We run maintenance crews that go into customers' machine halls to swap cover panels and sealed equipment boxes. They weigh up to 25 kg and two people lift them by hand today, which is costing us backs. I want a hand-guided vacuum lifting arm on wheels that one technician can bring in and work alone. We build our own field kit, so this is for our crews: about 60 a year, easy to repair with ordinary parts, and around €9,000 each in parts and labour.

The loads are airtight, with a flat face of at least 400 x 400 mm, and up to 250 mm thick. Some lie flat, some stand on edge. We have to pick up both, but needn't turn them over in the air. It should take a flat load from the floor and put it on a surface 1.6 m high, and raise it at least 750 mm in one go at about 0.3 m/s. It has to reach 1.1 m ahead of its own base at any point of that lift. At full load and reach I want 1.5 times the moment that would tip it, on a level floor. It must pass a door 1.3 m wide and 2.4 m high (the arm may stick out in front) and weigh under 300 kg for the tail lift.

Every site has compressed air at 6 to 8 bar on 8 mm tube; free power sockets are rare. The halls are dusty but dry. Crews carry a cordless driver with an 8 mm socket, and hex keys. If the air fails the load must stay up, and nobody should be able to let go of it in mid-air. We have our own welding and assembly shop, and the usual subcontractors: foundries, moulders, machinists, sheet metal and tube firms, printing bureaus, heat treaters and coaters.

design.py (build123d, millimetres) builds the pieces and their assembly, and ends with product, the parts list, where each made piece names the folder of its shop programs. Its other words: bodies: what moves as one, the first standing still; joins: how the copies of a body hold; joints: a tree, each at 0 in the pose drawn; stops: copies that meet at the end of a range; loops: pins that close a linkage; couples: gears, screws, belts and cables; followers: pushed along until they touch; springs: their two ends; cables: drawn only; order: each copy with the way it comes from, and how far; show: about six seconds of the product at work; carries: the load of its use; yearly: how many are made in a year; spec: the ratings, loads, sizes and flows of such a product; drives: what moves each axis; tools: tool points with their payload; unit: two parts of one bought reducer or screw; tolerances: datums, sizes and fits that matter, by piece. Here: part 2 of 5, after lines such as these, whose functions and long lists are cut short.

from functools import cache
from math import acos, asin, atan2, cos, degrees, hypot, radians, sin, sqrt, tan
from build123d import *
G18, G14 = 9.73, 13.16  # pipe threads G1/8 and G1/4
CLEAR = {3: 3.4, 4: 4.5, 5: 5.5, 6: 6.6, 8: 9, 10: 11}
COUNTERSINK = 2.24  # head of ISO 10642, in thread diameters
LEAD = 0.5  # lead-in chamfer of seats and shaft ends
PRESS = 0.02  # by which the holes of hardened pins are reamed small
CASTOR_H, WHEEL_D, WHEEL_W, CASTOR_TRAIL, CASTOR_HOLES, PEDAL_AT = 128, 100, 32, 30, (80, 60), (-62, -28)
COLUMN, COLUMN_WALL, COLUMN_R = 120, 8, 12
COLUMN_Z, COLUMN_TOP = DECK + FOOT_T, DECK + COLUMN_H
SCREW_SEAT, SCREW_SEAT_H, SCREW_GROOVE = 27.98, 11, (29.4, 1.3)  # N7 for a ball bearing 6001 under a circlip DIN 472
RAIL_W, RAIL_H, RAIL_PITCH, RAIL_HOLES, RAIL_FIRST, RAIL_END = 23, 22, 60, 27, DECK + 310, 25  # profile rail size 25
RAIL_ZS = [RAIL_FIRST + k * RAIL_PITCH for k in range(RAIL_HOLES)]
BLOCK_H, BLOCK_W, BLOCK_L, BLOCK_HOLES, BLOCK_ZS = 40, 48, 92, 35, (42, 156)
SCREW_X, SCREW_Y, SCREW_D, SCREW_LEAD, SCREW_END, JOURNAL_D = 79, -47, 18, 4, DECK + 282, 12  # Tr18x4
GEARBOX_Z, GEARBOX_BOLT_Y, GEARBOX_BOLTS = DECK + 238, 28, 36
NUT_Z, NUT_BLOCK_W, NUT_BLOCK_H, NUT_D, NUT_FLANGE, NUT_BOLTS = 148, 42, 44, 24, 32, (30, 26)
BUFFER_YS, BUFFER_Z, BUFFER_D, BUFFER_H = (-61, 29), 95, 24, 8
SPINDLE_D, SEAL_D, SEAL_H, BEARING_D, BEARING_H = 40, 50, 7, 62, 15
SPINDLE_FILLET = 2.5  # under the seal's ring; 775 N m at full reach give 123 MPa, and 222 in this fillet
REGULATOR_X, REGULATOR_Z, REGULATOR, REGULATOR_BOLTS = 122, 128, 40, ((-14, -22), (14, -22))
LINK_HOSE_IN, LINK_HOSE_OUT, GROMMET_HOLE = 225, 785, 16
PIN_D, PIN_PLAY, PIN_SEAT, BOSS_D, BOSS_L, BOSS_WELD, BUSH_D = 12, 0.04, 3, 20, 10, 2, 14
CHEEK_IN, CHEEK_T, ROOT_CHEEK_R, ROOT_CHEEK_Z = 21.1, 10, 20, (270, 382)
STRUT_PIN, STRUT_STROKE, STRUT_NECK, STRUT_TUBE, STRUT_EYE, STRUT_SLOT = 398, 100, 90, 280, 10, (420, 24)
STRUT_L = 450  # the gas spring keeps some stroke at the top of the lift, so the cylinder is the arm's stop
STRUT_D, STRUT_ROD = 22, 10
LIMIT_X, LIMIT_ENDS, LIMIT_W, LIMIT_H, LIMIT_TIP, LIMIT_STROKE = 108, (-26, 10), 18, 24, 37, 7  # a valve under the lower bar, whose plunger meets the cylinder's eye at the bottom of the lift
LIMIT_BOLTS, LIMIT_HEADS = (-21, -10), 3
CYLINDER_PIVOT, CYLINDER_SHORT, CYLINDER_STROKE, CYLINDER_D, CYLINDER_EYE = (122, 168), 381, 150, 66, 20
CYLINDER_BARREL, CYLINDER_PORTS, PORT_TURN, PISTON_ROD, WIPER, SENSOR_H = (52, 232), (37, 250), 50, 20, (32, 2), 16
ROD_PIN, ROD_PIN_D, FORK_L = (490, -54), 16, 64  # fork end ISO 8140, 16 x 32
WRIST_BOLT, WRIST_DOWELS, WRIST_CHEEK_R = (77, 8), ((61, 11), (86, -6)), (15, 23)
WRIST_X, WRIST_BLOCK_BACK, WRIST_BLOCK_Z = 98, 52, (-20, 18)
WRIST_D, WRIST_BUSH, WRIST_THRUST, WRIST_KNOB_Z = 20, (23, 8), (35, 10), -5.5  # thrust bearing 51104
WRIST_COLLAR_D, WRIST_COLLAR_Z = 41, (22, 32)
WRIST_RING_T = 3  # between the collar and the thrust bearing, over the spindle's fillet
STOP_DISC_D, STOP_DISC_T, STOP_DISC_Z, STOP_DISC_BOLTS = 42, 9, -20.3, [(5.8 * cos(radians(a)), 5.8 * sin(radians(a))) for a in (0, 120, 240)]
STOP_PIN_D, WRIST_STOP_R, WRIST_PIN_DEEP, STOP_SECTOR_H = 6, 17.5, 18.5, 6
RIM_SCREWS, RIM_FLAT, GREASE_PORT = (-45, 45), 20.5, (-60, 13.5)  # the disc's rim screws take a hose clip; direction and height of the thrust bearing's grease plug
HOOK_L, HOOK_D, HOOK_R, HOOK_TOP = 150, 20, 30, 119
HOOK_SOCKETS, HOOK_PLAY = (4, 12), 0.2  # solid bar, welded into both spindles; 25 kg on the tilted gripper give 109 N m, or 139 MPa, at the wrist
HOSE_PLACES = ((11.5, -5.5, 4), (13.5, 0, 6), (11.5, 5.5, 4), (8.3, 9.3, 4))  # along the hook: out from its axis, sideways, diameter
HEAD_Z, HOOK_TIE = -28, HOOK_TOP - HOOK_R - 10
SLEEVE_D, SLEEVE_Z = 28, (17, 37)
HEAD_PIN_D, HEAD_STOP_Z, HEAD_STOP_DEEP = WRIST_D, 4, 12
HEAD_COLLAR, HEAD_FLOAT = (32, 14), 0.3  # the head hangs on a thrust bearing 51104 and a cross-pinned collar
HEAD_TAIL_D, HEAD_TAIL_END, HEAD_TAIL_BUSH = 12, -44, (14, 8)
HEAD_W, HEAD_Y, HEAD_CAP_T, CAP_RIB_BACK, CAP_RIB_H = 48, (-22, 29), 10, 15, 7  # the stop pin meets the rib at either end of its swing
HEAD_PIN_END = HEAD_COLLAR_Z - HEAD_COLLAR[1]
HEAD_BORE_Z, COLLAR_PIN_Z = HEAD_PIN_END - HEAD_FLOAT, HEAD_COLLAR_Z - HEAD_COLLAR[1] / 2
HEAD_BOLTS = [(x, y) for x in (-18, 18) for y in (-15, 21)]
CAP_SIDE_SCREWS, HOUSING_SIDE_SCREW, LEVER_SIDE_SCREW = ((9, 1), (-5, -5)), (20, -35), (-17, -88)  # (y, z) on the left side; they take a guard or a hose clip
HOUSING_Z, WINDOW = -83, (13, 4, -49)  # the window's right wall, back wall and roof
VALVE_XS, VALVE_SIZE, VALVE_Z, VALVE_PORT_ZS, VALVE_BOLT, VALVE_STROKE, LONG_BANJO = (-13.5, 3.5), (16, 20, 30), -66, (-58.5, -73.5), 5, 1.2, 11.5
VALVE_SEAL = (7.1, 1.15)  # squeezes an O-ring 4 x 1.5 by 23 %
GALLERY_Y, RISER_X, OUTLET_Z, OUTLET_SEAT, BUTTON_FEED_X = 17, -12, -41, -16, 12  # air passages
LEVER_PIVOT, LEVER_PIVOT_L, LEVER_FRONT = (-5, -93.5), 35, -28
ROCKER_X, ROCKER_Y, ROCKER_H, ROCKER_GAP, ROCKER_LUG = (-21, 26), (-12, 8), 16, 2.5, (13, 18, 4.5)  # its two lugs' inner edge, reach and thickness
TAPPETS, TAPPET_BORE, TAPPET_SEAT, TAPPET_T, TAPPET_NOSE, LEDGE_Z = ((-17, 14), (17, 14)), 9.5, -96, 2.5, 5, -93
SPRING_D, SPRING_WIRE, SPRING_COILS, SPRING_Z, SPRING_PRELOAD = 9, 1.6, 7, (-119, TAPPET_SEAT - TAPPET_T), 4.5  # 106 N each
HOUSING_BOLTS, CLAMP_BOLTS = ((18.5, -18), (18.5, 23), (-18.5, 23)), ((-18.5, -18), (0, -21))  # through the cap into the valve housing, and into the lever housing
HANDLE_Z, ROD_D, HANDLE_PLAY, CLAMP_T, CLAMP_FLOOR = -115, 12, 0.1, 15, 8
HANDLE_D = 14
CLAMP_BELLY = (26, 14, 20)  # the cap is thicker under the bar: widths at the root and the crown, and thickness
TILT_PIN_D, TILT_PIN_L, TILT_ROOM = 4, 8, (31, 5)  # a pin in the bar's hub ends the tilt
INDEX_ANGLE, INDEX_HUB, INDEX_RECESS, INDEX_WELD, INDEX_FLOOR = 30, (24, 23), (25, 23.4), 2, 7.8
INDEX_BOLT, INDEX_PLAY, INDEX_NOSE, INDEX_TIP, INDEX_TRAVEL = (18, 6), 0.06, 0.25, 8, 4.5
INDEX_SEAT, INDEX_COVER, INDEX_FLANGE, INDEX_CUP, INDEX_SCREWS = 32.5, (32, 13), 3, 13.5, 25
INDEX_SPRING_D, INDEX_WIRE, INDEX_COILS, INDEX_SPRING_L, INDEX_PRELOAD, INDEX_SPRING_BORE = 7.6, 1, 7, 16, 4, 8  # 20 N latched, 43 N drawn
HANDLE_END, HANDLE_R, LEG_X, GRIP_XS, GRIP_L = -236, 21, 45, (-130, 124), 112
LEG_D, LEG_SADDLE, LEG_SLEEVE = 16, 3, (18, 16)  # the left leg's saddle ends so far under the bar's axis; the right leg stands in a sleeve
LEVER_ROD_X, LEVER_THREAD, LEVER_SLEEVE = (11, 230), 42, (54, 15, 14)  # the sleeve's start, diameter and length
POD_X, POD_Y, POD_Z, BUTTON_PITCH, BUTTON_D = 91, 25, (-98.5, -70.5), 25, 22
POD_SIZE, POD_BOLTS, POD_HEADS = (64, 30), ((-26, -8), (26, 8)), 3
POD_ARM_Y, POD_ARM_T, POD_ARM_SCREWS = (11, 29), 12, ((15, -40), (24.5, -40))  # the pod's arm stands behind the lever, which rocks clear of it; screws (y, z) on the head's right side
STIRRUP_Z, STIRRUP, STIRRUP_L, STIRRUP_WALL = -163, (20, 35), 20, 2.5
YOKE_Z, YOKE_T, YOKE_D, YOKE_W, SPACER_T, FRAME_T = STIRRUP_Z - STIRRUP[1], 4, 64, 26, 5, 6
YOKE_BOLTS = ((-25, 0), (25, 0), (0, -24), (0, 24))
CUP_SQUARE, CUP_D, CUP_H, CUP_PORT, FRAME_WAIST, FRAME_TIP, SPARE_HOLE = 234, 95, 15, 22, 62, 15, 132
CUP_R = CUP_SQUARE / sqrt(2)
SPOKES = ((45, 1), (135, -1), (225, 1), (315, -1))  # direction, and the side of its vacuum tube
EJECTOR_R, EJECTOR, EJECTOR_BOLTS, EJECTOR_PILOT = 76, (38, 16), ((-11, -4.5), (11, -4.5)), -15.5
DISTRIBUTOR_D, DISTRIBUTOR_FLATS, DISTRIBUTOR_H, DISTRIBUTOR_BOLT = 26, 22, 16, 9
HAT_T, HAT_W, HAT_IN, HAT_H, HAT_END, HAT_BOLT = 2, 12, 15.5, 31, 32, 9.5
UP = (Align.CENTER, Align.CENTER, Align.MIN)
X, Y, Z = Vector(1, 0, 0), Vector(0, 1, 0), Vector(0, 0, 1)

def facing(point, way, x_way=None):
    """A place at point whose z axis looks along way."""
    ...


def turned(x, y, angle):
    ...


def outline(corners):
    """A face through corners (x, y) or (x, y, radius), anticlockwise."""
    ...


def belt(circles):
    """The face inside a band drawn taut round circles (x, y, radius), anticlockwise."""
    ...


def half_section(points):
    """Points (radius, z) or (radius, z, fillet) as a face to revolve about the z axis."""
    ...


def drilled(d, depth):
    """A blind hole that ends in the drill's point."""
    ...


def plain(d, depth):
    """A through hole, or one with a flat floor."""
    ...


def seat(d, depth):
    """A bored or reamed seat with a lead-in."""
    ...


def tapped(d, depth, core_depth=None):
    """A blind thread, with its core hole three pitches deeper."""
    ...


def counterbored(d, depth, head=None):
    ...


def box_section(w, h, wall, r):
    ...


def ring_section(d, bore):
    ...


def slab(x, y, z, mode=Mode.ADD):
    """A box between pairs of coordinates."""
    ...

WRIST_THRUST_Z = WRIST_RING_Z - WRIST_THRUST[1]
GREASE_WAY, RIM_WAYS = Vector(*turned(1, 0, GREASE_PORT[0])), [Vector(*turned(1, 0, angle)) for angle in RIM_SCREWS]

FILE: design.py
def make_wrist_block():
    (low, high), back = WRIST_BLOCK_Z, WRIST_BLOCK_BACK - WRIST_X
    with BuildPart() as block:
        with BuildSketch(Plane.XY.offset(low)):
            add(belt([(back + 3, CHEEK_IN - 3, 3), (back + 3, 3 - CHEEK_IN, 3), (0, 0, CHEEK_IN)]))
        extrude(amount=high - low)
        with Locations(facing((0, 0, low), -Z)):
            seat(WRIST_BUSH[0], high - low)
        with Locations((0, 0, high)):
            seat(WRIST_THRUST[0] + 0.1, high - WRIST_THRUST_Z)
        with Locations(facing((-WRIST_STOP_R, 0, low), -Z)):
            drilled(STOP_PIN_D - PRESS, WRIST_PIN_DEEP + 1)
        with Locations(facing((CHEEK_IN, 0, WRIST_KNOB_Z), X)):
            plain(6, CHEEK_IN)  # M6, friction knob
        with Locations(facing(GREASE_WAY * CHEEK_IN + Z * GREASE_PORT[1], GREASE_WAY)):
            plain(3, CHEEK_IN / 2)  # M3
        for side in (-1, 1):
            with Locations(facing((WRIST_BOLT[0] - WRIST_X, side * CHEEK_IN, WRIST_BOLT[1]), side * Y)):
                tapped(6, 12)
            with Locations(*(facing((x - WRIST_X, side * CHEEK_IN, z), side * Y) for x, z in WRIST_DOWELS)):
                drilled(5, 10)
    return block.part


def make_wrist_spindle():
    r, collar, (low, high) = (WRIST_D - PIN_PLAY) / 2, WRIST_COLLAR_D / 2, WRIST_COLLAR_Z
    with BuildPart() as spindle:
        revolve(half_section([(0, STOP_DISC_Z), (r - LEAD, STOP_DISC_Z), (r, STOP_DISC_Z + LEAD), (r, low, SPINDLE_FILLET), (collar, low), (collar, high - 1.5), (collar - 1.5, high), (0, high)]))
        with Locations((0, 0, high)):
            plain(HOOK_D + HOOK_PLAY, HOOK_SOCKETS[0])
        with Locations(*(facing((x, y, STOP_DISC_Z), -Z) for x, y in STOP_DISC_BOLTS)):
            tapped(5, 10.5)
    return spindle.part


def make_wrist_ring():
    """Bridges the spindle's fillet, and is the thrust bearing's shoulder."""
    r, bore = WRIST_COLLAR_D / 2, WRIST_D / 2 + 0.05
    with BuildPart() as ring:
        revolve(half_section([(bore, 0), (r - LEAD, 0), (r, LEAD), (r, WRIST_RING_T), (bore + SPINDLE_FILLET, WRIST_RING_T), (bore, WRIST_RING_T - SPINDLE_FILLET)]))
    return ring.part


def make_stop_disc():
    """Retains the wrist spindle; the ends of its cut-away half meet a pin in the block."""
    with BuildPart() as disc:
        with BuildSketch():
            Circle(STOP_DISC_D / 2)
            with Locations(*(Location(way * RIM_FLAT, angle) for way, angle in zip(RIM_WAYS, RIM_SCREWS))):
                Rectangle(STOP_DISC_T, STOP_DISC_D, align=(Align.MIN, Align.CENTER), mode=Mode.SUBTRACT)
        extrude(amount=-STOP_DISC_T)
        with Locations(*(facing(way * RIM_FLAT - Z * STOP_DISC_T / 2, way) for way in RIM_WAYS)):
            tapped(4, 7)
        with BuildSketch() as sector:
            with Locations((STOP_PIN_D / 2, 0)):
                Rectangle(STOP_DISC_D, 2 * STOP_DISC_D, align=(Align.MAX, Align.CENTER))
            Circle(WRIST_STOP_R - STOP_PIN_D / 2 - 0.5, mode=Mode.SUBTRACT)
            fillet([v for v in sector.vertices() if v.X > 0 and abs(v.Y) < WRIST_STOP_R], 2.7)
        extrude(amount=-STOP_SECTOR_H, mode=Mode.SUBTRACT)
        with Locations(*(facing((x, y, -STOP_DISC_T), -Z) for x, y in STOP_DISC_BOLTS)):
            counterbored(5, STOP_DISC_T)
    return disc.part


HOOK_ENDS = (WRIST_COLLAR_Z[1] - HOOK_SOCKETS[0], HEAD_Z + SLEEVE_Z[1] - HOOK_SOCKETS[1])


def make_hook():
    with BuildPart() as hook:
        with BuildLine(Plane.XZ):
            FilletPolyline((0, HOOK_ENDS[0]), (0, HOOK_TOP), (HOOK_L, HOOK_TOP), (HOOK_L, HOOK_ENDS[1]), radius=HOOK_R)
        with BuildSketch(Plane.XY.offset(HOOK_ENDS[0])):
            Circle(HOOK_D / 2)
        sweep()
    return hook.part


def make_head_spindle():
    r, tail, sleeve, (low, high) = (HEAD_PIN_D - PIN_PLAY) / 2, (HEAD_TAIL_D - PIN_PLAY) / 2, SLEEVE_D / 2, SLEEVE_Z
    with BuildPart() as spindle:
        revolve(half_section([(0, HEAD_TAIL_END), (tail - LEAD, HEAD_TAIL_END), (tail, HEAD_TAIL_END + LEAD), (tail, HEAD_PIN_END, 0.8), (r - LEAD, HEAD_PIN_END), (r, HEAD_PIN_END + LEAD),
                              (r, low - 3, 4), (sleeve, low), (sleeve, high - LEAD), (sleeve - LEAD, high), (0, high)]))
        with Locations((0, 0, high)):
            plain(HOOK_D + HOOK_PLAY, HOOK_SOCKETS[1])
        with Locations(facing((r, 0, HEAD_STOP_Z), X)):
            drilled(STOP_PIN_D - PRESS, HEAD_STOP_DEEP + 1)
        with Locations(facing((0, 0, COLLAR_PIN_Z), X)):
            Hole(SPRING_PIN_D / 2)
    return spindle.part


# ---------------------------------------------------------------- control head
HEAD_X = (-HEAD_W / 2, HEAD_W / 2)


def make_head_cap():
    (front, back), rib = HEAD_Y, STOP_PIN_D / 2
    with BuildPart() as cap:
        with BuildSketch(Plane.YZ):
            add(outline([(front, -HEAD_CAP_T), (back, -HEAD_CAP_T), (back, 0, 3), (CAP_RIB_BACK, 0), (CAP_RIB_BACK, CAP_RIB_H, 2), (rib, CAP_RIB_H, 2), (rib, 0), (front, 0, 5)]))
        extrude(amount=HEAD_W / 2, both=True)
        with Locations(facing((0, 0, -HEAD_CAP_T), -Z)):
            seat(WRIST_BUSH[0], HEAD_CAP_T + CAP_RIB_H)
        with Locations(*HEAD_BOLTS):
            counterbored(5, HEAD_CAP_T)
        with Locations(*(facing((HEAD_X[0], y, z), -X) for y, z in CAP_SIDE_SCREWS)):
            tapped(4, 7)
    return cap.part


def make_valve_housing():
    """Hangs under the cap, carries the two lift valves in its window, and leads the supply to them by drilled passages."""
    (left, right), (front, back), feed = HEAD_X, HEAD_Y, VALVE_PORT_ZS[0]
    with BuildPart() as housing:
        slab(HEAD_X, HEAD_Y, (HOUSING_Z, -HEAD_CAP_T))
        with BuildSketch(Plane.XZ.offset(-WINDOW[1])):
            add(outline([(left, HOUSING_Z), (WINDOW[0], HOUSING_Z), (WINDOW[0], WINDOW[2], 5.5), (left, WINDOW[2])]))
        extrude(amount=WINDOW[1] - front, mode=Mode.SUBTRACT)
        with BuildSketch(Plane.XZ.offset(-OUTLET_SEAT)):
            add(outline([(left, OUTLET_Z - 6), (RISER_X + 6, OUTLET_Z - 6, 4.5), (RISER_X + 6, OUTLET_Z + 6, 4.5), (left, OUTLET_Z + 6)]))
        extrude(amount=OUTLET_SEAT - front, mode=Mode.SUBTRACT)
        with Locations((0, 0, -HEAD_CAP_T)):
            seat(WRIST_THRUST[0] + 0.1, -HEAD_CAP_T - HEAD_BORE_Z)
            with Locations(*HEAD_BOLTS):
                tapped(5, 13)
        with Locations((0, 0, HEAD_BORE_Z)):
            seat(HEAD_TAIL_BUSH[0], HEAD_BORE_Z - HEAD_TAIL_END + 1)
        with Locations(*(facing((x, y, HOUSING_Z), -Z) for x, y in HOUSING_BOLTS)):
            tapped(5, 12)
        with Locations(*(facing((right, y, z), X) for y, z in POD_ARM_SCREWS)):
            tapped(4, 10)
        with Locations(facing((left, *HOUSING_SIDE_SCREW), -X)):
            tapped(4, 7)
        with Locations(*(facing((x + s * VALVE_BOLT, WINDOW[1], VALVE_Z), -Y) for x in VALVE_XS for s in (-1, 1))):
            tapped(3, 6.5)
        with Locations(facing((right, GALLERY_Y, feed), X)):  # gallery, plugged
            tapped(5, 7, HEAD_W - 4)
        with Locations(facing((BUTTON_FEED_X, back, feed), Y)):  # outlet to the green button
            tapped(5, 6, back - GALLERY_Y)
        with Locations(facing((left, GALLERY_Y, feed), -X)):  # inlet
            tapped(G18, 7, 9)
        with Locations(facing((RISER_X, GALLERY_Y, HOUSING_Z), -Z)):  # riser, plugged
            tapped(5, 7)
            drilled(3.5, OUTLET_Z - HOUSING_Z + 2.5)
        with Locations(facing((RISER_X, OUTLET_SEAT, OUTLET_Z), -Y)):  # outlet to the ejectors
            tapped(5, 6)
            drilled(3.2, GALLERY_Y - OUTLET_SEAT)
        with Locations(*(facing((x, WINDOW[1], feed), -Y) for x in VALVE_XS)):
            drilled(3.2, GALLERY_Y - WINDOW[1])
            plain(*VALVE_SEAL)
    return housing.part


ROCKER_FLOOR, HANDLE_SEAT = LEVER_PIVOT[1] - ROCKER_H / 2 - ROCKER_GAP, HANDLE_D + HANDLE_PLAY
INDEX_WAY = Vector(0, *turned(1, 0, INDEX_ANGLE))
INDEX_FACE = Plane(Z * HANDLE_Z + INDEX_WAY * INDEX_SEAT, X, INDEX_WAY)
# The tilt pin points a little ahead of straight down: one way it meets the edge of the hub's recess, the other way the floor of a pocket.
TILT_LEAN, TILT_ROOT = degrees(asin(TILT_PIN_D / INDEX_RECESS[0])), HANDLE_D / 2 + 0.1
TILT_WAY, TILT_POCKET = Vector(0, *turned(0, -1, -TILT_LEAN)), round(turned(TILT_ROOT + TILT_PIN_L, TILT_PIN_D / 2, TILT_LEAN)[1], 2)


def obround(length, width):
    with BuildSketch() as section:
        SlotOverall(length, width)
    return section.sketch


def tilt_pocket():
    with BuildSketch() as pocket, Locations((0, 1 - INDEX_RECESS[0] / 2)):
        RectangleRounded(TILT_ROOM[1], 2 * TILT_ROOM[1], 2.2)
    return pocket.sketch


def handlebar_seat(z):
    """The bore that the handlebar turns in, with the recess that holds its hub endwise."""
    with Locations(facing((0, 0, z), X)):
        Cylinder(HANDLE_SEAT / 2, HEAD_W, mode=Mode.SUBTRACT)
        Cylinder(INDEX_RECESS[0] / 2, INDEX_RECESS[1], mode=Mode.SUBTRACT)


def make_lever_housing():
    (left, right), (front, back), (x, z) = HEAD_X, HEAD_Y, LEVER_PIVOT
    end, near, far, notch, reach = ROCKER_X[0] - 1, ROCKER_Y[0] - 0.2, ROCKER_Y[1] + 0.2, ROCKER_LUG[0] - 1, ROCKER_LUG[1] + 0.5
    crest = turned(INDEX_SEAT, -INDEX_COVER[1] / 2 - 2, INDEX_ANGLE)  # of the ridge that the latch's cover seats on
    rise = crest[0] - back
    with BuildPart() as housing:
        with BuildSketch(Plane.YZ):
            add(outline([(LEVER_FRONT, HANDLE_Z), (back, HANDLE_Z), (back, HANDLE_Z + crest[1] - rise, 6), (crest[0], HANDLE_Z + crest[1]), (back, HANDLE_Z + crest[1] + rise / tan(radians(INDEX_ANGLE)), 6),
                         (back, HOUSING_Z), (front, HOUSING_Z), (LEVER_FRONT, HOUSING_Z + LEVER_FRONT - front)]))
        extrude(amount=HEAD_W / 2, both=True)
        handlebar_seat(HANDLE_Z)
        with BuildSketch(Plane.XY.offset(ROCKER_FLOOR)):
            add(outline([(end, near, 4.5), (right, near), (right, far), (end, far, 4.5)]))
        with BuildSketch(Plane.XY.offset(LEDGE_Z)):
            add(outline([(end, near, 4.5), (right, near), (right, reach), (notch, reach, 4.5), (notch, far, 3), (-notch, far, 3), (-notch, reach, 4.5), (end, reach, 4.5)]))
        extrude(amount=HOUSING_Z - ROCKER_FLOOR, mode=Mode.SUBTRACT)
        with BuildSketch(Plane.XZ.offset(-front)):
            add(outline([(left, z - 7), (x + 7, z - 7, 4.5), (x + 7, z + 7, 4.5), (left, z + 7)]))
        extrude(amount=front - LEVER_FRONT, mode=Mode.SUBTRACT)
        extrude(Plane.XY.offset(HANDLE_Z) * tilt_pocket(), amount=TILT_POCKET, mode=Mode.SUBTRACT)
        with Locations(facing((x, front, z), -Y)):
            plain(6, LEVER_PIVOT_L)
            plain(5, back - front)  # M5
        with Locations(*(facing((a, b, HANDLE_Z), -Z) for a, b in TAPPETS)):
            plain(TAPPET_BORE, TAPPET_SEAT - HANDLE_Z)
            plain(TAPPET_NOSE + 0.1, LEDGE_Z - HANDLE_Z)
        with Locations(*(facing((a, b, HANDLE_Z), -Z) for a, b in HOUSING_BOLTS)):
            plain(CLEAR[5], HOUSING_Z - HANDLE_Z)
        with Locations(*(facing((a, b, HANDLE_Z), -Z) for a, b in CLAMP_BOLTS)):
            tapped(5, 10)
        with Locations(facing((left, *LEVER_SIDE_SCREW), -X)):
            tapped(4, 7)
        extrude(INDEX_FACE * obround(INDEX_COVER[0] + 1, INDEX_COVER[1] + 1), amount=INDEX_CUP, mode=Mode.SUBTRACT)
        extrude(INDEX_FACE * obround(*INDEX_BOLT), amount=INDEX_TIP - INDEX_SEAT, mode=Mode.SUBTRACT)
        with Locations(INDEX_FACE):
            plain(INDEX_SPRING_BORE, INDEX_TRAVEL + 0.5)
            with GridLocations(INDEX_SCREWS, 0, 2, 1):
                tapped(3, 6.5)
    return housing.part


def make_clamp_cap():
    """Closes the handlebar's seat and the bores of the lever's springs."""
    root, crown, thick = CLAMP_BELLY
    with BuildPart() as cap:
        with BuildSketch(Plane.YZ):
            add(outline([(LEVER_FRONT, 0), (LEVER_FRONT, -CLAMP_T, 1), (-root / 2, -CLAMP_T, 12), (-crown / 2, -thick, 6), (crown / 2, -thick, 6), (root / 2, -CLAMP_T, 12), (HEAD_Y[1], -CLAMP_T, 1), (HEAD_Y[1], 0)]))
        extrude(amount=HEAD_W / 2, both=True)
        handlebar_seat(0)
        with Locations(facing((0, 0, 0), X)):
            Cylinder(TILT_ROOM[0] / 2, TILT_ROOM[1], mode=Mode.SUBTRACT)
        with Locations(*TAPPETS):
            plain(TAPPET_BORE, HANDLE_Z - SPRING_Z[0])
        with Locations(*(facing((x, y, -thick), -Z) for x, y in (*HOUSING_BOLTS, *CLAMP_BOLTS))):
            counterbored(5, thick, thick - CLAMP_FLOOR)
    return cap.part


INDEX_PIN_L = INDEX_SEAT - INDEX_TRAVEL - INDEX_TIP


def make_index_pin():
    """The latch's flat bolt; its back, with the thread for the knob, lies on z = 0."""
    with BuildPart() as pin:
        extrude(obround(*(size - INDEX_PLAY for size in INDEX_BOLT)), amount=-INDEX_PIN_L)
        chamfer(pin.edges().group_by(Axis.Z)[0], INDEX_NOSE)
        tapped(4, 8.5)
    return pin.part


def make_index_body():
    """Covers the bolt's guide, ends its travel, and holds its spring."""
    with BuildPart() as body:
        extrude(obround(*INDEX_COVER), amount=INDEX_FLANGE)
        rod(INDEX_COVER[1] - 1, 0, INDEX_CUP)
        with Locations(facing((0, 0, 0), -Z)):
            plain(INDEX_SPRING_BORE, INDEX_SPRING_L - INDEX_TRAVEL)
        Hole(CLEAR[4] / 2)
        with GridLocations(INDEX_SCREWS, 0, 2, 1):
            Hole(CLEAR[3] / 2)
    return body.part


def make_index_spring():
    """Drawn as the envelope of its coils."""
    with BuildPart() as spring:
        extrude(ring_section(INDEX_SPRING_D, INDEX_SPRING_D - 2 * INDEX_WIRE), amount=INDEX_SPRING_L)
    return spring.part


def make_rocker():
    (left, right), (front, back), (inner, reach, thick) = ROCKER_X, ROCKER_Y, ROCKER_LUG
    with BuildPart() as rocker:
        extrude(outline([(left, front, 4), (right, front), (right, back), (left, back, 4)]), amount=ROCKER_H / 2, both=True)
        with BuildSketch(Plane.XY.offset(ROCKER_H / 2)):
            add(outline([(left, front, 4), (right, front), (right, reach, 3.5), (inner, reach, 3.5), (inner, back, 3.2), (-inner, back, 3.2), (-inner, reach, 3.5), (left, reach, 3.5)]))
        extrude(amount=-thick)
        with Locations(facing((LEVER_PIVOT[0], front, 0), -Y)):
            seat(6, back - front)
        with Locations(facing((right, 0, 0), X)):
            tapped(12, right - LEVER_ROD_X[0] + 3)
    return rocker.part


TAPPET_TOP = LEVER_PIVOT[1] + ROCKER_H / 2 - ROCKER_LUG[2]


def make_tappet():
    """Its collar seats on z = 0; the spigot below guides the spring."""
    r, nose, spigot, top = TAPPET_BORE / 2 - 0.1, TAPPET_NOSE / 2, SPRING_D / 2 - SPRING_WIRE - 0.15, TAPPET_TOP - TAPPET_SEAT
    with BuildPart() as tappet:
        revolve(half_section([(0, -9), (spigot - LEAD, -9), (spigot, LEAD - 9), (spigot, -TAPPET_T), (r, -TAPPET_T), (r, 0), (nose, 0), (nose, top - 0.6), (0.6, top), (0, top)]))
    return tappet.part


def make_lever_spring():
    """Holds its tappet on its seat; drawn as the envelope of its coils."""
    with BuildPart() as spring:
        extrude(ring_section(SPRING_D, SPRING_D - 2 * SPRING_WIRE), amount=SPRING_Z[1] - SPRING_Z[0])
    return spring.part


LEVER_ROD_L = LEVER_ROD_X[1] - LEVER_ROD_X[0]


def make_lever_rod():
    r = ROD_D / 2
    with BuildPart() as rod:
        revolve(half_section([(0, 0), (r - 1.2, 0), (r, 1.2), (r, LEVER_ROD_L - 1), (r - 1, LEVER_ROD_L), (0, LEVER_ROD_L)]))  # M12 at z = 0
    return rod.part


def make_button_pod():
    (low, high), wall = POD_Z, HEAD_X[1] - POD_X
    with BuildPart() as pod:
        with BuildSketch(Plane.XY.offset(low)) as plan:
            with Locations((0, POD_Y)):
                Rectangle(*POD_SIZE)
            chamfer(plan.vertices(), 4)
        extrude(amount=high - low)
        chamfer(pod.edges().group_by(Axis.Z)[-1], 3)
        with BuildSketch(Plane.XZ.offset(-POD_ARM_Y[1])):  # arm to the head's right side, over the gallery's plug
            add(outline([(wall, -52), (wall + 3.5, -52), (-33, -90), (-26, -90), (-26, high - 4), (-31, high - 4), (wall + POD_ARM_T, -46, 2), (wall + POD_ARM_T, -34), (wall, -34)]))
        extrude(amount=POD_ARM_Y[1] - POD_ARM_Y[0])
        with Locations((0, POD_Y, high)), GridLocations(BUTTON_PITCH, 0, 2, 1):
            Hole(BUTTON_D / 2 + 0.25)
        with Locations(*((x, POD_Y + y, high) for x, y in POD_BOLTS)):
            counterbored(3, high - low, POD_HEADS)
        with Locations(*(facing((wall + POD_ARM_T, y, z), X) for y, z in POD_ARM_SCREWS)):
            plain(CLEAR[4], POD_ARM_T)
    return pod.part


# ---------------------------------------------------------------- gripper
LEG_L = HANDLE_Z - STIRRUP_Z


def make_handlebar():
    with BuildPart() as bar:
        with BuildLine(Plane.XZ):
            FilletPolyline((HANDLE_END, 0), (LEG_X, 0), (LEG_X, -LEG_L), radius=HANDLE_R)
        with BuildSketch(Plane.YZ.offset(HANDLE_END)):
            Circle(HANDLE_D / 2)
        sweep()
    return bar.part


INDEX_SLOT, HUB_PIN_WAY = (INDEX_BOLT[0] + 0.6, INDEX_BOLT[1]), Vector(*turned(0, -1, -TILT_LEAN - INDEX_ANGLE))


def make_index_hub():
    """Welded on the handlebar in its two countersinks, which are dressed flush; x points at the bolt."""
    r, bore, half = INDEX_HUB[0] / 2, HANDLE_D / 2 + 0.05, INDEX_HUB[1] / 2
    side = [(bore, half - INDEX_WELD), (bore + INDEX_WELD, half), (r - LEAD, half), (r, half - LEAD)]
    with BuildPart() as hub:
        revolve(half_section([*((a, -z) for a, z in side), *side[::-1]]))
        with BuildSketch(*(Plane(way * INDEX_FLOOR, Z, way) for way in (X, Y, -Y))):
            SlotOverall(*INDEX_SLOT)
        extrude(amount=r, mode=Mode.SUBTRACT)
        with Locations(facing(HUB_PIN_WAY * r, HUB_PIN_WAY)):
            plain(TILT_PIN_D - PRESS, r / 2)
    return hub.part


def make_handlebar_leg():
    with BuildPart() as leg:
        Cylinder(LEG_D / 2, LEG_L - LEG_SADDLE, align=UP)
        with Locations(facing((0, 0, LEG_L), X)):
            Cylinder(HANDLE_D / 2, LEG_D, mode=Mode.SUBTRACT)
    return leg.part


def make_leg_sleeve():
    r, bore, high = LEG_SLEEVE[0] / 2, HANDLE_SEAT / 2, LEG_SLEEVE[1]
    with BuildPart() as sleeve:
        revolve(half_section([(bore, 0), (r, 0), (r, high - LEAD), (r - LEAD, high), (bore, high)]))
    return sleeve.part


def make_stirrup():
    with BuildPart() as stirrup:
        extrude(Plane.XZ * box_section(*STIRRUP, STIRRUP_WALL, STIRRUP_WALL + 1), amount=STIRRUP_L / 2, both=True)
        with Locations(facing((0, 0, -STIRRUP[1] / 2), -Z)):
            plain(CLEAR[6], STIRRUP_WALL)
    return stirrup.part


def make_yoke():
    with BuildPart() as yoke:
        with BuildSketch() as plan:
            Circle(YOKE_D / 2)
            SlotCenterToCenter(2 * LEG_X, YOKE_W)
            fillet([v for v in plan.vertices() if abs(hypot(v.X, v.Y) - YOKE_D / 2) < 0.01 and abs(v.Y) > 1], 6)
        extrude(amount=YOKE_T)
        with GridLocations(2 * LEG_X, 0, 2, 1):
            Hole(CLEAR[6] / 2)
        with Locations(*YOKE_BOLTS):
            Hole(5 / 2)  # M5: the screws stay in the yoke when the frame is changed
        with GridLocations(0, 2 * DISTRIBUTOR_BOLT, 1, 2):
            Hole(3 / 2)  # M3
    return yoke.part


def make_yoke_spacer():
    with BuildPart() as spacer:
        extrude(ring_section(YOKE_D, 2 * DISTRIBUTOR_BOLT + 10), amount=SPACER_T)
        with Locations(*YOKE_BOLTS):
            Hole(CLEAR[5] / 2)
    return spacer.part


def make_cross_frame():
    with BuildPart() as frame:
        with BuildSketch() as plan:
            for angle, _ in SPOKES:
                add(belt([(0, 0, 0), (*turned(FRAME_WAIST, 0, angle - 45), 0), (*turned(CUP_R, 0, angle), FRAME_TIP), (*turned(FRAME_WAIST, 0, angle + 45), 0)]))
            fillet([v for v in plan.vertices() if hypot(v.X, v.Y) < FRAME_WAIST + 1], 18)
        extrude(amount=FRAME_T)
        with PolarLocations(CUP_R, 4, 45):
            Hole(CLEAR[8] / 2)
        with PolarLocations(SPARE_HOLE, 4, 45):
            Hole(CLEAR[6] / 2)
        with Locations(*YOKE_BOLTS):
            Hole(CLEAR[5] / 2)
        with GridLocations(2 * LEG_X, 0, 2, 1):
            Hole(12 / 2)  # lets the stirrups' screws through
        with Locations(*(turned(EJECTOR_R + x, side * y, angle) for angle, side in SPOKES for x, y in EJECTOR_BOLTS)):
            Hole(3 / 2)  # M3
    return frame.part


def make_distributor():
    with BuildPart() as block:
        with BuildSketch():
            Circle(DISTRIBUTOR_D / 2)
            Rectangle(DISTRIBUTOR_FLATS, DISTRIBUTOR_FLATS, mode=Mode.INTERSECT)
        extrude(amount=DISTRIBUTOR_H)
        with Locations(*(facing(way * DISTRIBUTOR_FLATS / 2 + Z * DISTRIBUTOR_H / 2, way) for way in (X, Y, -X, -Y))):
            tapped(5, 4.5, 6)
        with Locations(*(facing(way * DISTRIBUTOR_FLATS / 2 + Z * DISTRIBUTOR_H / 2, way) for way in (X, Y, -X, -Y))):
            plain(2.5, DISTRIBUTOR_FLATS / 2 - 1)
        with Locations((0, 0, DISTRIBUTOR_H)):
            tapped(5, 5, 10)
        with PolarLocations(DISTRIBUTOR_BOLT, 2, 45):
            Hole(CLEAR[3] / 2)
    return block.part


def make_valve_bracket():
    t, leg = HAT_T, HAT_IN + HAT_T
    outer, inner = [(HAT_END, t), (leg, t, t), (leg, HAT_H, 2 * t)], [(HAT_IN, HAT_H - t, t), (HAT_IN, 0, 2 * t), (HAT_END, 0)]
    with BuildPart() as bracket:
        with BuildSketch(Plane.XZ):
            add(outline([*inner, *outer, *((-x, *rest) for x, *rest in (*inner, *outer)[::-1])]))
        extrude(amount=HAT_W / 2, both=True)
        with Locations(*YOKE_BOLTS[:2]):
            Hole(CLEAR[5] / 2)
        with GridLocations(2 * HAT_BOLT, 0, 2, 1):
            Hole(CLEAR[3] / 2)
    return bracket.part


# ---------------------------------------------------------------- standard parts
SOCKET_HEAD = {3: (5.5, 2.5), 4: (7, 3), 5: (8.5, 4), 6: (10, 5), 8: (13, 6), 10: (16, 8)}
BUTTON_HEAD = {4: (7.6, 2.2, 2.5), 5: (9.5, 2.75, 3), 6: (10.5, 3.3, 4), 8: (14, 4.4, 5), 10: (17.5, 5.5, 6)}
HEXAGON = {3: 5.5, 5: 8, 6: 10, 8: 13, 10: 16, 12: 18, 16: 24}


def shank(d, length):
    tip = min(0.12 * d, 0.6)
    return [(0, -length), (d / 2 - tip, -length), (d / 2, tip - length)]


def hexagon(flats, low, high, mode=Mode.ADD):
    extrude(Plane.XY.offset(low) * Face(Wire.make_polygon([turned(flats / sqrt(3), 0, 60 * k) for k in range(6)])), amount=high - low, mode=mode)


def rod(d, low, high, mode=Mode.ADD):
    with Locations((0, 0, low)):
        Cylinder(d / 2, high - low, align=UP, mode=mode)


@cache
def make_socket_screw(d, length):
    head, key = SOCKET_HEAD[d]
    with BuildPart() as screw:
        revolve(half_section([*shank(d, length), (d / 2, 0), (head / 2, 0), (head / 2, 0.9 * d), (head / 2 - 0.1 * d, d), (0, d)]))
        hexagon(key, 0.45 * d, d, Mode.SUBTRACT)
    return screw.part

@cache
def make_countersunk_screw(d, length):
    head = COUNTERSINK * d
    with BuildPart() as screw:
        revolve(half_section([*shank(d, length), (d / 2, (d - head) / 2), (head / 2, 0), (0, 0)]))
        hexagon(BUTTON_HEAD[d][2], -0.44 * d, 0, Mode.SUBTRACT)
    return screw.part


@cache
def make_button_screw(d, length):
    head, high, key = BUTTON_HEAD[d]
    with BuildPart() as screw:
        revolve(half_section([*shank(d, length), (d / 2, 0), (head / 2, 0), (head / 2, 0.15 * high), (0.45 * head, 0.4 * high), (0.34 * head, 0.76 * high), (0.2 * head, high), (0, high)]))
        hexagon(key, 0.4 * high, high, Mode.SUBTRACT)
    return screw.part


@cache
def make_hexagon_bolt(d, length):
    with BuildPart() as bolt:
        revolve(half_section([*shank(d, length), (d / 2, 0), (0, 0)]))
        hexagon(HEXAGON[d], 0, 0.65 * d)
    return bolt.part


@cache
def make_set_screw(d, length):
    with BuildPart() as screw:
        revolve(half_section([*shank(d, length), (d / 2, 0), (0, 0)]))
        hexagon(d / 2, -0.45 * d, 0, Mode.SUBTRACT)
    return screw.part


def make_shoulder_screw():
    with BuildPart() as screw:
        revolve(half_section([*shank(5, LEVER_PIVOT_L + 8), (2.5, -LEVER_PIVOT_L), (2.98, -LEVER_PIVOT_L), (2.98, 0), (5, 0), (5, 4), (4.5, 4.5), (0, 4.5)]))
        hexagon(3, 2, 4.5, Mode.SUBTRACT)
    return screw.part


@cache
def make_nut(d, high, insert=0):
    with BuildPart() as nut:
        hexagon(HEXAGON[d], 0, high)
        if insert:
            rod(0.9 * HEXAGON[d], high, high + insert)
        Hole(d / 2)
    return nut.part


@cache
def make_ring(bore, d, high):
    """A washer, shim, spacer, bush or bearing ring that stands on z = 0."""
    with BuildPart() as ring:
        extrude(ring_section(d, bore), amount=high)
    return ring.part


@cache
def make_dowel(d, length):
    with BuildPart() as dowel:
        Cylinder(d / 2, length, align=UP)
        chamfer(dowel.edges().filter_by(GeomType.CIRCLE), d / 10)
    return dowel.part


@cache
def make_clevis_pin(d, grip):
    """Head on z = 0, the groove for its circlip just past the grip."""
    r, groove = (d - PIN_PLAY) / 2, d / 2 - 0.4
    with BuildPart() as pin:
        revolve(half_section([(0, -grip - 4), (r - LEAD, -grip - 4), (r, LEAD - grip - 4), (r, -grip - 1.2), (groove, -grip - 1.2), (groove, -grip - 0.1), (r, -grip - 0.1), (r, 0), (d / 2 + 2, 0), (d / 2 + 2, 2.5), (0, 2.5)]))
    return pin.part


def make_circlip(d):
    with BuildPart() as clip:
        extrude(ring_section(d + 4, d - 0.8), amount=1)
        slab((0, d), (-1, 1), (0, 1), Mode.SUBTRACT)
    return clip.part


def make_bore_circlip(groove, thick):
    """Lies under z = 0, sprung into its groove."""
    r = groove / 2
    with BuildPart() as clip:
        with BuildSketch():
            Circle(r)
            with Locations((0.035 * r, 0)):
                Circle(0.86 * r, mode=Mode.SUBTRACT)
            with Locations((0.845 * r, 0)), GridLocations(0, 0.45 * r, 1, 2):
                Circle(0.104 * r)
                Circle(0.045 * r, mode=Mode.SUBTRACT)
            Rectangle(r, 0.26 * r, align=(Align.MIN, Align.CENTER), mode=Mode.SUBTRACT)
        extrude(amount=-thick)
    return clip.part


def make_hardened_pin(d, length):
    """ISO 8734, its lead on z = 0."""
    lead = {4: 0.63, 5: 0.8, 6: 1.2, 8: 1.6, 10: 2}[d]
    with BuildPart() as pin:
        revolve(half_section([(0, 0), (d / 2 - lead * tan(radians(15)), 0), (d / 2, lead), (d / 2, length), (0, length)]))
        fillet(pin.edges().filter_by(GeomType.CIRCLE).sort_by(Axis.Z)[-1], 0.08 * d)
    return pin.part


SPRING_PIN_D = 5  # nominal diameter: that of the drilled hole
SPRING_PIN_L = 28  # length
SPRING_PIN_WALL = 1  # wall thickness
SPRING_PIN_CHAMFER = 1  # length of the tapered ends
SPRING_PIN_SLOT = 0.6  # slot width, fitted


def make_spring_pin_pin():
    with BuildPart() as pin:
        with Locations((0, 0, -SPRING_PIN_L / 2)):
            Cylinder(SPRING_PIN_D / 2, SPRING_PIN_L)
            chamfer(pin.edges().filter_by(GeomType.CIRCLE), SPRING_PIN_CHAMFER, 0.5 * SPRING_PIN_WALL)
            Cylinder(SPRING_PIN_D / 2 - SPRING_PIN_WALL, SPRING_PIN_L, mode=Mode.SUBTRACT)
        with Locations((0, -SPRING_PIN_D / 2, -SPRING_PIN_L / 2)):
            Box(SPRING_PIN_SLOT, SPRING_PIN_D, SPRING_PIN_L, mode=Mode.SUBTRACT)
    return pin.part


def make_set_collar():
    with BuildPart() as collar:
        extrude(ring_section(HEAD_COLLAR[0], HEAD_PIN_D), amount=HEAD_COLLAR[1] / 2, both=True)
        chamfer(collar.edges().filter_by(GeomType.CIRCLE).group_by(SortBy.RADIUS)[-1], 1)
        with Locations(facing((0, 0, 0), X)):
            Hole(SPRING_PIN_D / 2)
    return collar.part


def make_o_ring(bore, cord):
    with BuildPart() as ring:
        Torus((bore + cord) / 2, cord / 2)
    return ring.part


def make_weld_nut():
    with BuildPart() as nut:
        hexagon(11, 0, 5)
        Hole(6 / 2)
    return nut.part


def make_flanged_bush():
    with BuildPart() as bush:
        revolve(half_section([(6, -8), (6.8, -8), (7, -7.4), (7, 0), (10, 0), (10, 1), (6, 1)]))
    return bush.part


def make_bearing_cup():
    with BuildPart() as cup:
        revolve(half_section([(26.4, 0), (BEARING_D / 2 - 0.6, 0), (BEARING_D / 2, 0.6), (BEARING_D / 2, 12), (28.75, 12)]))
    return cup.part


def make_bearing_cone():
    """The inner ring with its 27 rollers, its back at z = 15."""
    r = SPINDLE_D / 2
    with BuildPart() as cone:
        revolve(half_section([(r, 0), (23, 0), (23, 1.6), (22.5, 1.6), (24.2, 12), (25.4, 12), (25.4, BEARING_H), (r + 0.6, BEARING_H), (r, BEARING_H - 0.6)]))
        with PolarLocations(25.51, 27), Locations(Location((0, 0, 7), (0, 10.15, 0))):
            Cone(2.12, 2.28, 9.8)
    return cone.part


def make_shaft_seal():
    lip, r = SEAL_D / 2, BEARING_D / 2
    with BuildPart() as seal:
        revolve(half_section([(lip + 1, 0), (r, 0), (r, SEAL_H - 0.5), (r - 0.5, SEAL_H), (r - 1.5, SEAL_H), (r - 1.5, 2), (lip + 3, 2), (lip + 3, 6), (lip + 1, 6), (lip, 4.5), (lip + 1, 2)]))
    return seal.part


THRUST_BALL, THRUST_BALLS = 5.556, 13


@cache
def make_thrust_washer(bore, d, high, on_shaft):
    """A grooved washer of a thrust ball bearing, its back on z = 0."""
    ball = THRUST_BALL
    with BuildPart() as washer:
        extrude(ring_section(d - 0.2, bore) if on_shaft else ring_section(d, bore + 1), amount=(high - 0.55 * ball) / 2)
        fillet(washer.edges().filter_by(GeomType.CIRCLE).group_by(Axis.Z)[0], 0.3)
        with Locations((0, 0, high / 2 + 0.02 * ball - 0.02)):
            Torus((bore + d) / 4, 0.52 * ball, mode=Mode.SUBTRACT)
    return washer.part


def make_thrust_balls(bore, d):
    ball, circle = THRUST_BALL, (bore + d) / 2
    with BuildPart() as balls:
        extrude(ring_section(circle + 1.16 * ball, circle - 1.16 * ball), amount=0.175 * ball, both=True)
        with PolarLocations(circle / 2, THRUST_BALLS):
            Sphere(ball / 2)
    return balls.part


def make_rail():
    """Along x from its first hole, its underside on z = 0."""
    side = [(RAIL_W / 2, 0), (RAIL_W / 2, 6), (8.3, 9.5), (8.3, 13), (RAIL_W / 2, 16), (RAIL_W / 2, 20), (9.5, RAIL_H)]
    with BuildPart() as rail:
        extrude(Plane.YZ.offset(-RAIL_END) * outline([*side, *((-y, z) for y, z in side[::-1])]), amount=RAIL_ZS[-1] - RAIL_FIRST + 2 * RAIL_END)
        with Locations(*((z - RAIL_FIRST, 0, RAIL_H) for z in RAIL_ZS)):
            CounterBoreHole(3.5, 5.5, 9)
    return rail.part


def make_guide_block():
    side = [(RAIL_W / 2 + 0.05, 5.5), (RAIL_W / 2 + 0.05, 6.05), (8.35, 9.55), (8.35, 12.95), (RAIL_W / 2 + 0.05, 15.95), (RAIL_W / 2 + 0.05, 20.05), (9.55, RAIL_H + 0.05)]
    with BuildPart() as block:
        slab((-32, 32), (-BLOCK_W / 2, BLOCK_W / 2), (5.5, BLOCK_H))
        slab((-BLOCK_L / 2, BLOCK_L / 2), (1 - BLOCK_W / 2, BLOCK_W / 2 - 1), (5.5, BLOCK_H - 2))  # end caps with wipers
        extrude(Plane.YZ * outline([*side, *((-y, z) for y, z in side[::-1])]), amount=BLOCK_L, both=True, mode=Mode.SUBTRACT)
        with Locations((0, 0, BLOCK_H)), GridLocations(BLOCK_HOLES, BLOCK_HOLES, 2, 2):
            plain(6, 8)
        with Locations(facing((BLOCK_L / 2, 17, 30), X)):  # grease nipple
            Cylinder(4, 3, align=UP)
            Cylinder(2, 7, align=UP)
            with Locations((0, 0, 8)):
                Sphere(3.2)
    return block.part


SCREW_SHOULDER, SCREW_JOURNAL = COLUMN_TOP - SCREW_SEAT_H - SCREW_END, 28


def make_lift_screw():  # its thread is left smooth
    with BuildPart() as screw:
        rod(JOURNAL_D - 0.02, 0, 20)
        rod(SCREW_D, 20, SCREW_SHOULDER - 6)
        rod(JOURNAL_D + 4, SCREW_SHOULDER - 6, SCREW_SHOULDER)
        rod(JOURNAL_D, SCREW_SHOULDER, SCREW_SHOULDER + SCREW_JOURNAL)
        slab((5.5, 7), (-6, 6), (0, 16), Mode.SUBTRACT)  # flat for the coupling's screw
    return screw.part


def make_lift_nut():
    with BuildPart() as nut:
        rod(NUT_FLANGE, -8, 0)
        rod(NUT_D, 0, 36)
        Hole(SCREW_D / 2 + 0.05)
    return nut.part


def make_gearbox_housing():
    wall = COLUMN / 2 - SCREW_X
    with BuildPart() as housing:
        slab((wall, 15), (-15, 15), (-17, 17))
        slab((wall, wall + 5), (-1, GEARBOX_BOLT_Y + 8), (-GEARBOX_BOLTS / 2 - 6, GEARBOX_BOLTS / 2 + 6))
        rod(27, -32, 23)
        with Locations(facing((0, 0, 0), Y)):
            Cylinder(12, 52, align=UP)
            Cylinder(6.05, 52, align=UP, mode=Mode.SUBTRACT)
        rod(12.1, -24, 23, Mode.SUBTRACT)
        rod(20.2, -14.1, -7.9, Mode.SUBTRACT)
        with Locations(facing((0, 7.9, 0), Y)):
            Cylinder(9.1, 6.2, align=UP, mode=Mode.SUBTRACT)
        with Locations(*(facing((wall + 5, GEARBOX_BOLT_Y, s * GEARBOX_BOLTS / 2), X) for s in (-1, 1))):
            plain(CLEAR[5], 5)
    return housing.part


def make_gearbox_output():
    top = SCREW_END - GEARBOX_Z - 2
    with BuildPart() as shaft:
        rod(JOURNAL_D - 0.02, -23, top)
        rod(20, -14, -8)
        slab((5.5, 7), (-6, 6), (top - 14, top), Mode.SUBTRACT)
    return shaft.part


def make_gearbox_input():
    with BuildPart() as shaft:
        rod(JOURNAL_D, 7, 54)
        rod(18, 8, 14)
        hexagon(8, 54, 68)  # takes the screwdriver's 8 mm socket
    return shaft.part


def make_castor_plate():
    with BuildPart() as plate:
        with BuildSketch():
            RectangleRounded(100, 85, 8)
            with GridLocations(*CASTOR_HOLES, 2, 2):
                Circle(CLEAR[8] / 2, mode=Mode.SUBTRACT)
        extrude(amount=-3)
        revolve(half_section([(0, -3), (23, -3), (29.5, -7.9), (6, -7.9), (6, -15.6), (9, -15.6), (6, -18), (0, -18)]))  # upper race and king pin
    return plate.part


AXLE_Z = WHEEL_D / 2 - CASTOR_H


@cache
def make_castor_fork(braked):
    with BuildPart() as fork:
        with BuildSketch(Plane.YZ), Locations((0, -13 - CASTOR_H)):
            RectangleRounded(45, 2 * CASTOR_H, 6)
            RectangleRounded(40, 2 * CASTOR_H - 5, 3.5, mode=Mode.SUBTRACT)
        extrude(amount=WHEEL_D, both=True)
        with BuildSketch(Plane.XZ):
            add(belt([(-CASTOR_TRAIL, AXLE_Z, 14), (26, -18, 6), (-27, -18, 6), *[(*PEDAL_AT, 5)] * braked]))
        extrude(amount=WHEEL_D, both=True, mode=Mode.INTERSECT)
        slab((-WHEEL_D, -32), (-20, 20), (-25, 0), Mode.SUBTRACT)
        revolve(half_section([(0, -13.2), (32, -13.2), (29.5, -8), (0, -8)]))  # lower race
        rod(12.2, -16, 0, Mode.SUBTRACT)
        with Locations(facing((-CASTOR_TRAIL, 0, AXLE_Z), Y)):
            Cylinder(5, 45)
            with Locations((0, 0, -25.5), (0, 0, 25.5)):
                Cylinder(8, 6)
        if braked:
            with Locations(facing((PEDAL_AT[0], 0, PEDAL_AT[1]), Y)):
                Cylinder(2.5, 45)
    return fork.part


RIM = [(WHEEL_D / 2 - 5, WHEEL_W / 2), (WHEEL_D / 2 - 5, 8), (WHEEL_D / 2 - 7, 7)]  # the tread is cast into this groove


def make_wheel_centre():
    side = [(5.05, 19.8), (11, 19.8), (11, 7), (37, 7), (40, WHEEL_W / 2), *RIM]
    with BuildPart() as wheel:
        revolve(half_section([*((r, -z) for r, z in side), *side[::-1]]))
    return wheel.part


def make_wheel_tyre():
    side = [*RIM[::-1], (WHEEL_D / 2, WHEEL_W / 2)]
    with BuildPart() as tyre:
        revolve(half_section([*((r, -z) for r, z in side), *side[::-1]]))
        fillet(tyre.edges().filter_by(GeomType.CIRCLE).group_by(SortBy.RADIUS)[-1], 4)
    return tyre.part


def make_castor_pedal():
    with BuildPart() as pedal:
        with BuildSketch(Plane.XZ):
            add(belt([(0, 0, 3.6), (-15, -3, 1.3)]))
            add(belt([(-15, -3, 1.3), (-36, -11, 1.3)]))
            Circle(2.55, mode=Mode.SUBTRACT)
        extrude(amount=19.8, both=True)
    return pedal.part


def make_cable_tie():
    """Drawn closed round the hook, on the z axis, and the four tubes beside it."""
    bundle = [(0, 0, HOOK_D / 2), *((x, -y, d / 2 + 0.2) for x, y, d in HOSE_PLACES[::-1])]
    with BuildPart() as tie:
        with BuildSketch():
            add(belt([(x, y, r + 1) for x, y, r in bundle]))
            with Locations((0, -HOOK_D / 2 - 2)):
                Rectangle(4, 4)
            add(belt(bundle), mode=Mode.SUBTRACT)
        extrude(amount=1.25, both=True)
    return tie.part


def make_buffer():
    with BuildPart() as buffer:
        rod(BUFFER_D, 0, BUFFER_H)
        rod(6, -10, 0)
    return buffer.part


def make_cross_knob():
    with BuildPart() as knob:
        revolve(half_section([*shank(8, 25), (4, 0), (16, 0), (15, 16), (17, 24), (9, 28), (0, 28)]))
        for angle in range(0, 360, 90):
            with BuildSketch(Plane.XZ.rotated((0, 0, angle))):
                add(belt([(10, 20, 6), (41, 29, 4)]))
            extrude(amount=5, both=True)
    return knob.part


@cache
def make_star_knob(d, hub, neck, high, thread, length):
    with BuildPart() as knob:
        with BuildSketch(Plane.XY.offset(neck)) as star:
            Circle(d / 2)
            with PolarLocations(0.62 * d, 6):
                Circle(0.2 * d, mode=Mode.SUBTRACT)
            fillet(star.vertices(), d / 16)
        extrude(amount=high)
        revolve(half_section([*shank(thread, length), (thread / 2, 0), (hub / 2, 0), (hub / 2, neck), (0, neck)]))
    return knob.part


CYLINDER_NOSE = CYLINDER_BARREL[1] + 60


def make_cylinder_body():
    """Along z from its rear eye, whose pin runs along y; the ports are turned off the top, -x."""
    r, guide, (rear, front), (low, high) = CYLINDER_D / 2, PISTON_ROD / 2 + 0.03, CYLINDER_PORTS, CYLINDER_BARREL
    with BuildPart() as body:
        revolve(half_section([(0, 22), (r - 2, 22), (r, 24), (r, low), (r - 0.5, low), (r - 0.5, high), (r, high), (r, high + 36), (r - 2, high + 38), (22.5, high + 38), (22.5, CYLINDER_NOSE - 1), (21.5, CYLINDER_NOSE),
                              (WIPER[0] / 2, CYLINDER_NOSE), (WIPER[0] / 2, CYLINDER_NOSE - WIPER[1]), (guide, CYLINDER_NOSE - WIPER[1]), (guide, high), (31.5, high), (31.5, low), (0, low)]))
        with BuildSketch(Plane.XZ):
            add(belt([(0, 0, 12), (15, 22, 0), (-15, 22, 0)]))
            Circle(PIN_D / 2, mode=Mode.SUBTRACT)
        extrude(amount=CYLINDER_EYE / 2, both=True)
        with Locations(*(Rot(0, 0, -PORT_TURN) * facing((1 - r, 0, z), -X) for z in (rear, front))):
            Cylinder(8.5, 2, align=UP, mode=Mode.SUBTRACT)
            plain(G18, 7)
    return body.part


ROD_TIP = CYLINDER_SHORT - FORK_L + 18


def make_cylinder_rod():
    with BuildPart() as piston:
        rod(62.9, CYLINDER_BARREL[0], CYLINDER_BARREL[1] - CYLINDER_STROKE)
        rod(PISTON_ROD, CYLINDER_BARREL[0], ROD_TIP - 32)
        rod(16, ROD_TIP - 32, ROD_TIP)
    return piston.part


def make_rod_fork():
    with BuildPart() as fork:
        with BuildSketch(Plane.XZ):
            add(outline([(-16, -42), (16, -42), (16, 19, 12), (-16, 19, 12)]))
            Circle(ROD_PIN_D / 2, mode=Mode.SUBTRACT)
        extrude(amount=16, both=True)
        slab((-16, 16), (-8, 8), (-32, 19), Mode.SUBTRACT)
        rod(26, -FORK_L, -42)
        rod(16, -FORK_L, -32, Mode.SUBTRACT)
    return fork.part


def make_strut_tube():
    r, bore, guide, floor = STRUT_D / 2, STRUT_D / 2 - 1.5, STRUT_ROD / 2 + 0.03, STRUT_TUBE - 20 - STRUT_STROKE
    with BuildPart() as tube:
        revolve(half_section([(0, 19), (STRUT_ROD / 2, 19), (STRUT_ROD / 2, STRUT_NECK), (r - 3, STRUT_NECK), (r, STRUT_NECK + 3), (r, STRUT_TUBE), (guide, STRUT_TUBE), (guide, STRUT_TUBE - 10), (bore, STRUT_TUBE - 10), (bore, floor), (0, floor)]))
        with BuildSketch(Plane.XZ):
            add(belt([(0, 0, 8), (4, 20, 0), (-4, 20, 0)]))
            Circle(4.05, mode=Mode.SUBTRACT)
        extrude(amount=STRUT_EYE / 2, both=True)
    return tube.part


def make_strut_rod():
    piston = STRUT_TUBE - 20 - STRUT_L
    with BuildPart() as strut:
        rod(STRUT_ROD, piston, -19)
        rod(STRUT_D - 3.1, piston, piston + 10)
        with BuildSketch(Plane.XZ):
            add(belt([(0, 0, 8), (-4, -20, 0), (4, -20, 0)]))
            Circle(4.05, mode=Mode.SUBTRACT)
        extrude(amount=STRUT_EYE / 2, both=True)
    return strut.part


@cache
def make_tube_plug(w, h, wall, r):
    with BuildPart() as plug:
        with BuildSketch():
            RectangleRounded(w, h, r)
        extrude(amount=3)
        chamfer(plug.edges().group_by(Axis.Z)[-1], 1)
        extrude(box_section(w - 2 * wall + 0.06, h - 2 * wall + 0.06, 1.5, r - wall + 0.03), amount=-4.5)
    return plug.part


@cache
def make_grommet(panel):
    r = GROMMET_HOLE / 2
    with BuildPart() as grommet:
        revolve(half_section([(r - 1.5, 1.5), (r - 1.5, -panel - 1.5), (r + 0.5, -panel - 1.5), (r + 1.5, -panel), (r, -panel), (r, 0), (r + 2.5, 0), (r + 2, 1.5)]))
    return grommet.part


FITTINGS = {5: (8, 3, 8, 8, 15, 4), G18: (13, 5, 12.8, 14, 21, 6), G14: (16, 5, 14, 13, 23, 7)}  # flats, hexagon, body, axis height, reach, thread length


@cache
def make_elbow(thread, tube, part="whole"):
    """Push-in elbow: its hexagon seats on z = 0, the tube goes in from +x."""
    flats, nut, body, axis, reach, length = FITTINGS[thread]
    with BuildPart() as elbow:
        if part != "body":
            rod(thread, -length, 0)
            hexagon(flats, 0, nut)
        if part != "stud":
            rod(body, nut + 0.1 * (part == "body"), axis + body / 2 + 0.5)
            with Locations(facing((0, 0, axis), X)):
                Cylinder(body / 2 - 0.2, reach - 2, align=UP)
                Cylinder(body / 2 - 0.8, reach, align=UP)
                Cylinder(tube / 2 + 0.05, reach, align=UP, mode=Mode.SUBTRACT)
        if part == "stud":
            rod(7, nut, nut + 5)
        if part == "body":
            rod(7.1, nut, nut + 5.1, Mode.SUBTRACT)
        rod(thread / 2 - 0.2, -length, axis, Mode.SUBTRACT)
    return elbow.part


@cache
def make_banjo(thread, tube, extra=0):
    """Push-in banjo: a straight key tightens its hollow screw on z = 0, the tube goes in from +x."""
    _, _, body, axis, reach, length = FITTINGS[thread]
    axis += extra
    top = axis + body / 2 + 3
    with BuildPart() as banjo:
        revolve(half_section([(0, -length), (thread / 2, -length), (thread / 2, 0), (body / 2, 0), (body / 2, top - 0.6), (body / 2 - 0.6, top), (0, top)]))
        hexagon(round(thread / 2), top - 2.5, top, Mode.SUBTRACT)
        with Locations(facing((0, 0, axis), X)):
            Cylinder(body / 2 - 0.2, reach - 2, align=UP)
            Cylinder(body / 2 - 0.8, reach, align=UP)
            Cylinder(tube / 2 + 0.05, reach, align=UP, mode=Mode.SUBTRACT)
        rod(thread / 2 - 0.2, -length, axis, Mode.SUBTRACT)
    return banjo.part


@cache
def make_straight_fitting(thread, tube):
    flats, nut, body, _, reach, length = FITTINGS[thread]
    with BuildPart() as fitting:
        hexagon(flats, 0, nut)
        revolve(half_section([(0, -length), (thread / 2, -length), (thread / 2, 1), (body / 2 - 0.2, 1), (body / 2 - 0.2, reach - 4), (body / 2 - 0.8, reach - 4), (body / 2 - 0.8, reach - 2), (0, reach - 2)]))
        rod(tube + 0.1, nut, reach, Mode.SUBTRACT)
        Hole(thread / 4)
    return fitting.part


def make_port_plug():
    with BuildPart() as plug:
        rod(G18, -6, 0)
        rod(14, 0, 3)
        hexagon(5, -2, 3, Mode.SUBTRACT)
    return plug.part


@cache
def make_silencer(d, length):
    with BuildPart() as silencer:
        hexagon(d, 0, 3)
        revolve(half_section([(0, -4), (2.5, -4), (2.5, 2), (d / 2 - 0.3, 2), (d / 2 - 1.5, length - 1), (d / 2 - 2.5, length), (0, length)]))
    return silencer.part


def make_regulator():
    """Its ports lie on the x axis, its back toward -y."""
    half = REGULATOR / 2
    with BuildPart() as regulator:
        with BuildSketch(Plane.XY.offset(-32)):
            RectangleRounded(REGULATOR, REGULATOR, 2)
        extrude(amount=60)
        revolve(half_section([(0, -104), (4, -104), (4, -98), (12, -96), (17, -88), (17, -32), (19, 28), (19, 34), (14, 36), (14, 47), (15.5, 47), (15, 80), (13, 82), (0, 82)]))
        hexagon(34, 36, 41)  # panel nut
        with PolarLocations(15, 12), Locations((0, 0, 49)):  # the knob's ribs
            Box(2, 2.5, 30, align=UP)
        with Locations(*(facing((x, half, z), Y) for x, z in REGULATOR_BOLTS)):
            counterbored(4, REGULATOR, 5)
        with Locations(facing((-half, 0, 0), -X)):
            plain(G14, 9)
        with Locations(facing((half, 0, 0), X)):
            plain(G18, 8)
    return regulator.part


HOLDING_PORTS, HOLDING_ROWS = (-5.5, 5.5), (7, 14)


def make_holding_valve():
    """From +x it takes the raise and the lower line above; below, the lower line goes on to the set-down valve, and through its check valve to the front port."""
    with BuildPart() as valve:
        rod(G18, -6, 0)
        hexagon(13, 0, 3)
        slab((-10, 18), (-11, 11), (3, 19))
        with Locations(*(facing((18, y, z), X) for y in HOLDING_PORTS for z in HOLDING_ROWS)):
            plain(4.1, 10)
        rod(4, -6, 10, Mode.SUBTRACT)
        rod(6, 19, 21)  # bleeds the cylinder by hand
    return valve.part


def make_set_down_valve():
    """Stands between the rear port and the holding valve, and joins its two sockets while that port has no pressure."""
    with BuildPart() as valve:
        rod(G18, -6, 0)
        rod(14, 0, SENSOR_H)
        hexagon(14, SENSOR_H - 4, SENSOR_H)
        slab((0, 18), (-9, 9), (3, SENSOR_H - 4.5))
        with Locations(*(facing((18, y, HOLDING_ROWS[0]), X) for y in HOLDING_PORTS)):
            plain(4.1, 10)
        rod(G18, SENSOR_H - 7, SENSOR_H, Mode.SUBTRACT)
        rod(4, -6, SENSOR_H, Mode.SUBTRACT)
    return valve.part


LIMIT_PORTS = (((LIMIT_ENDS[0], 5, LIMIT_H / 2), -X), ((sum(LIMIT_BOLTS) / 2, LIMIT_W / 2, LIMIT_H / 2), Y))  # from the lower valve, and on to the holding valve


def make_limit_valve():
    """Its back lies on z = 0; the plunger stands on the z axis."""
    with BuildPart() as valve:
        slab(LIMIT_ENDS, (-LIMIT_W / 2, LIMIT_W / 2), (0, LIMIT_H))
        chamfer(valve.edges().filter_by(Axis.Z), 1)
        rod(12, LIMIT_H, LIMIT_H + 5)
        rod(6.1, LIMIT_H - 2, LIMIT_TIP, Mode.SUBTRACT)
        rod(8.1, LIMIT_H - 6 - LIMIT_STROKE, LIMIT_H - 2, Mode.SUBTRACT)
        with Locations(*((x, 0, LIMIT_H) for x in LIMIT_BOLTS)):
            counterbored(3, LIMIT_H, LIMIT_HEADS)
        with Locations(*(facing(at, way) for at, way in LIMIT_PORTS)):
            plain(4.1, 7)
    return valve.part


def make_limit_plunger():
    with BuildPart() as plunger:
        revolve(half_section([(0, LIMIT_H - 6), (4, LIMIT_H - 6), (4, LIMIT_H - 2), (3, LIMIT_H - 2), (3, LIMIT_TIP, 2.5), (0, LIMIT_TIP)]))
    return plunger.part
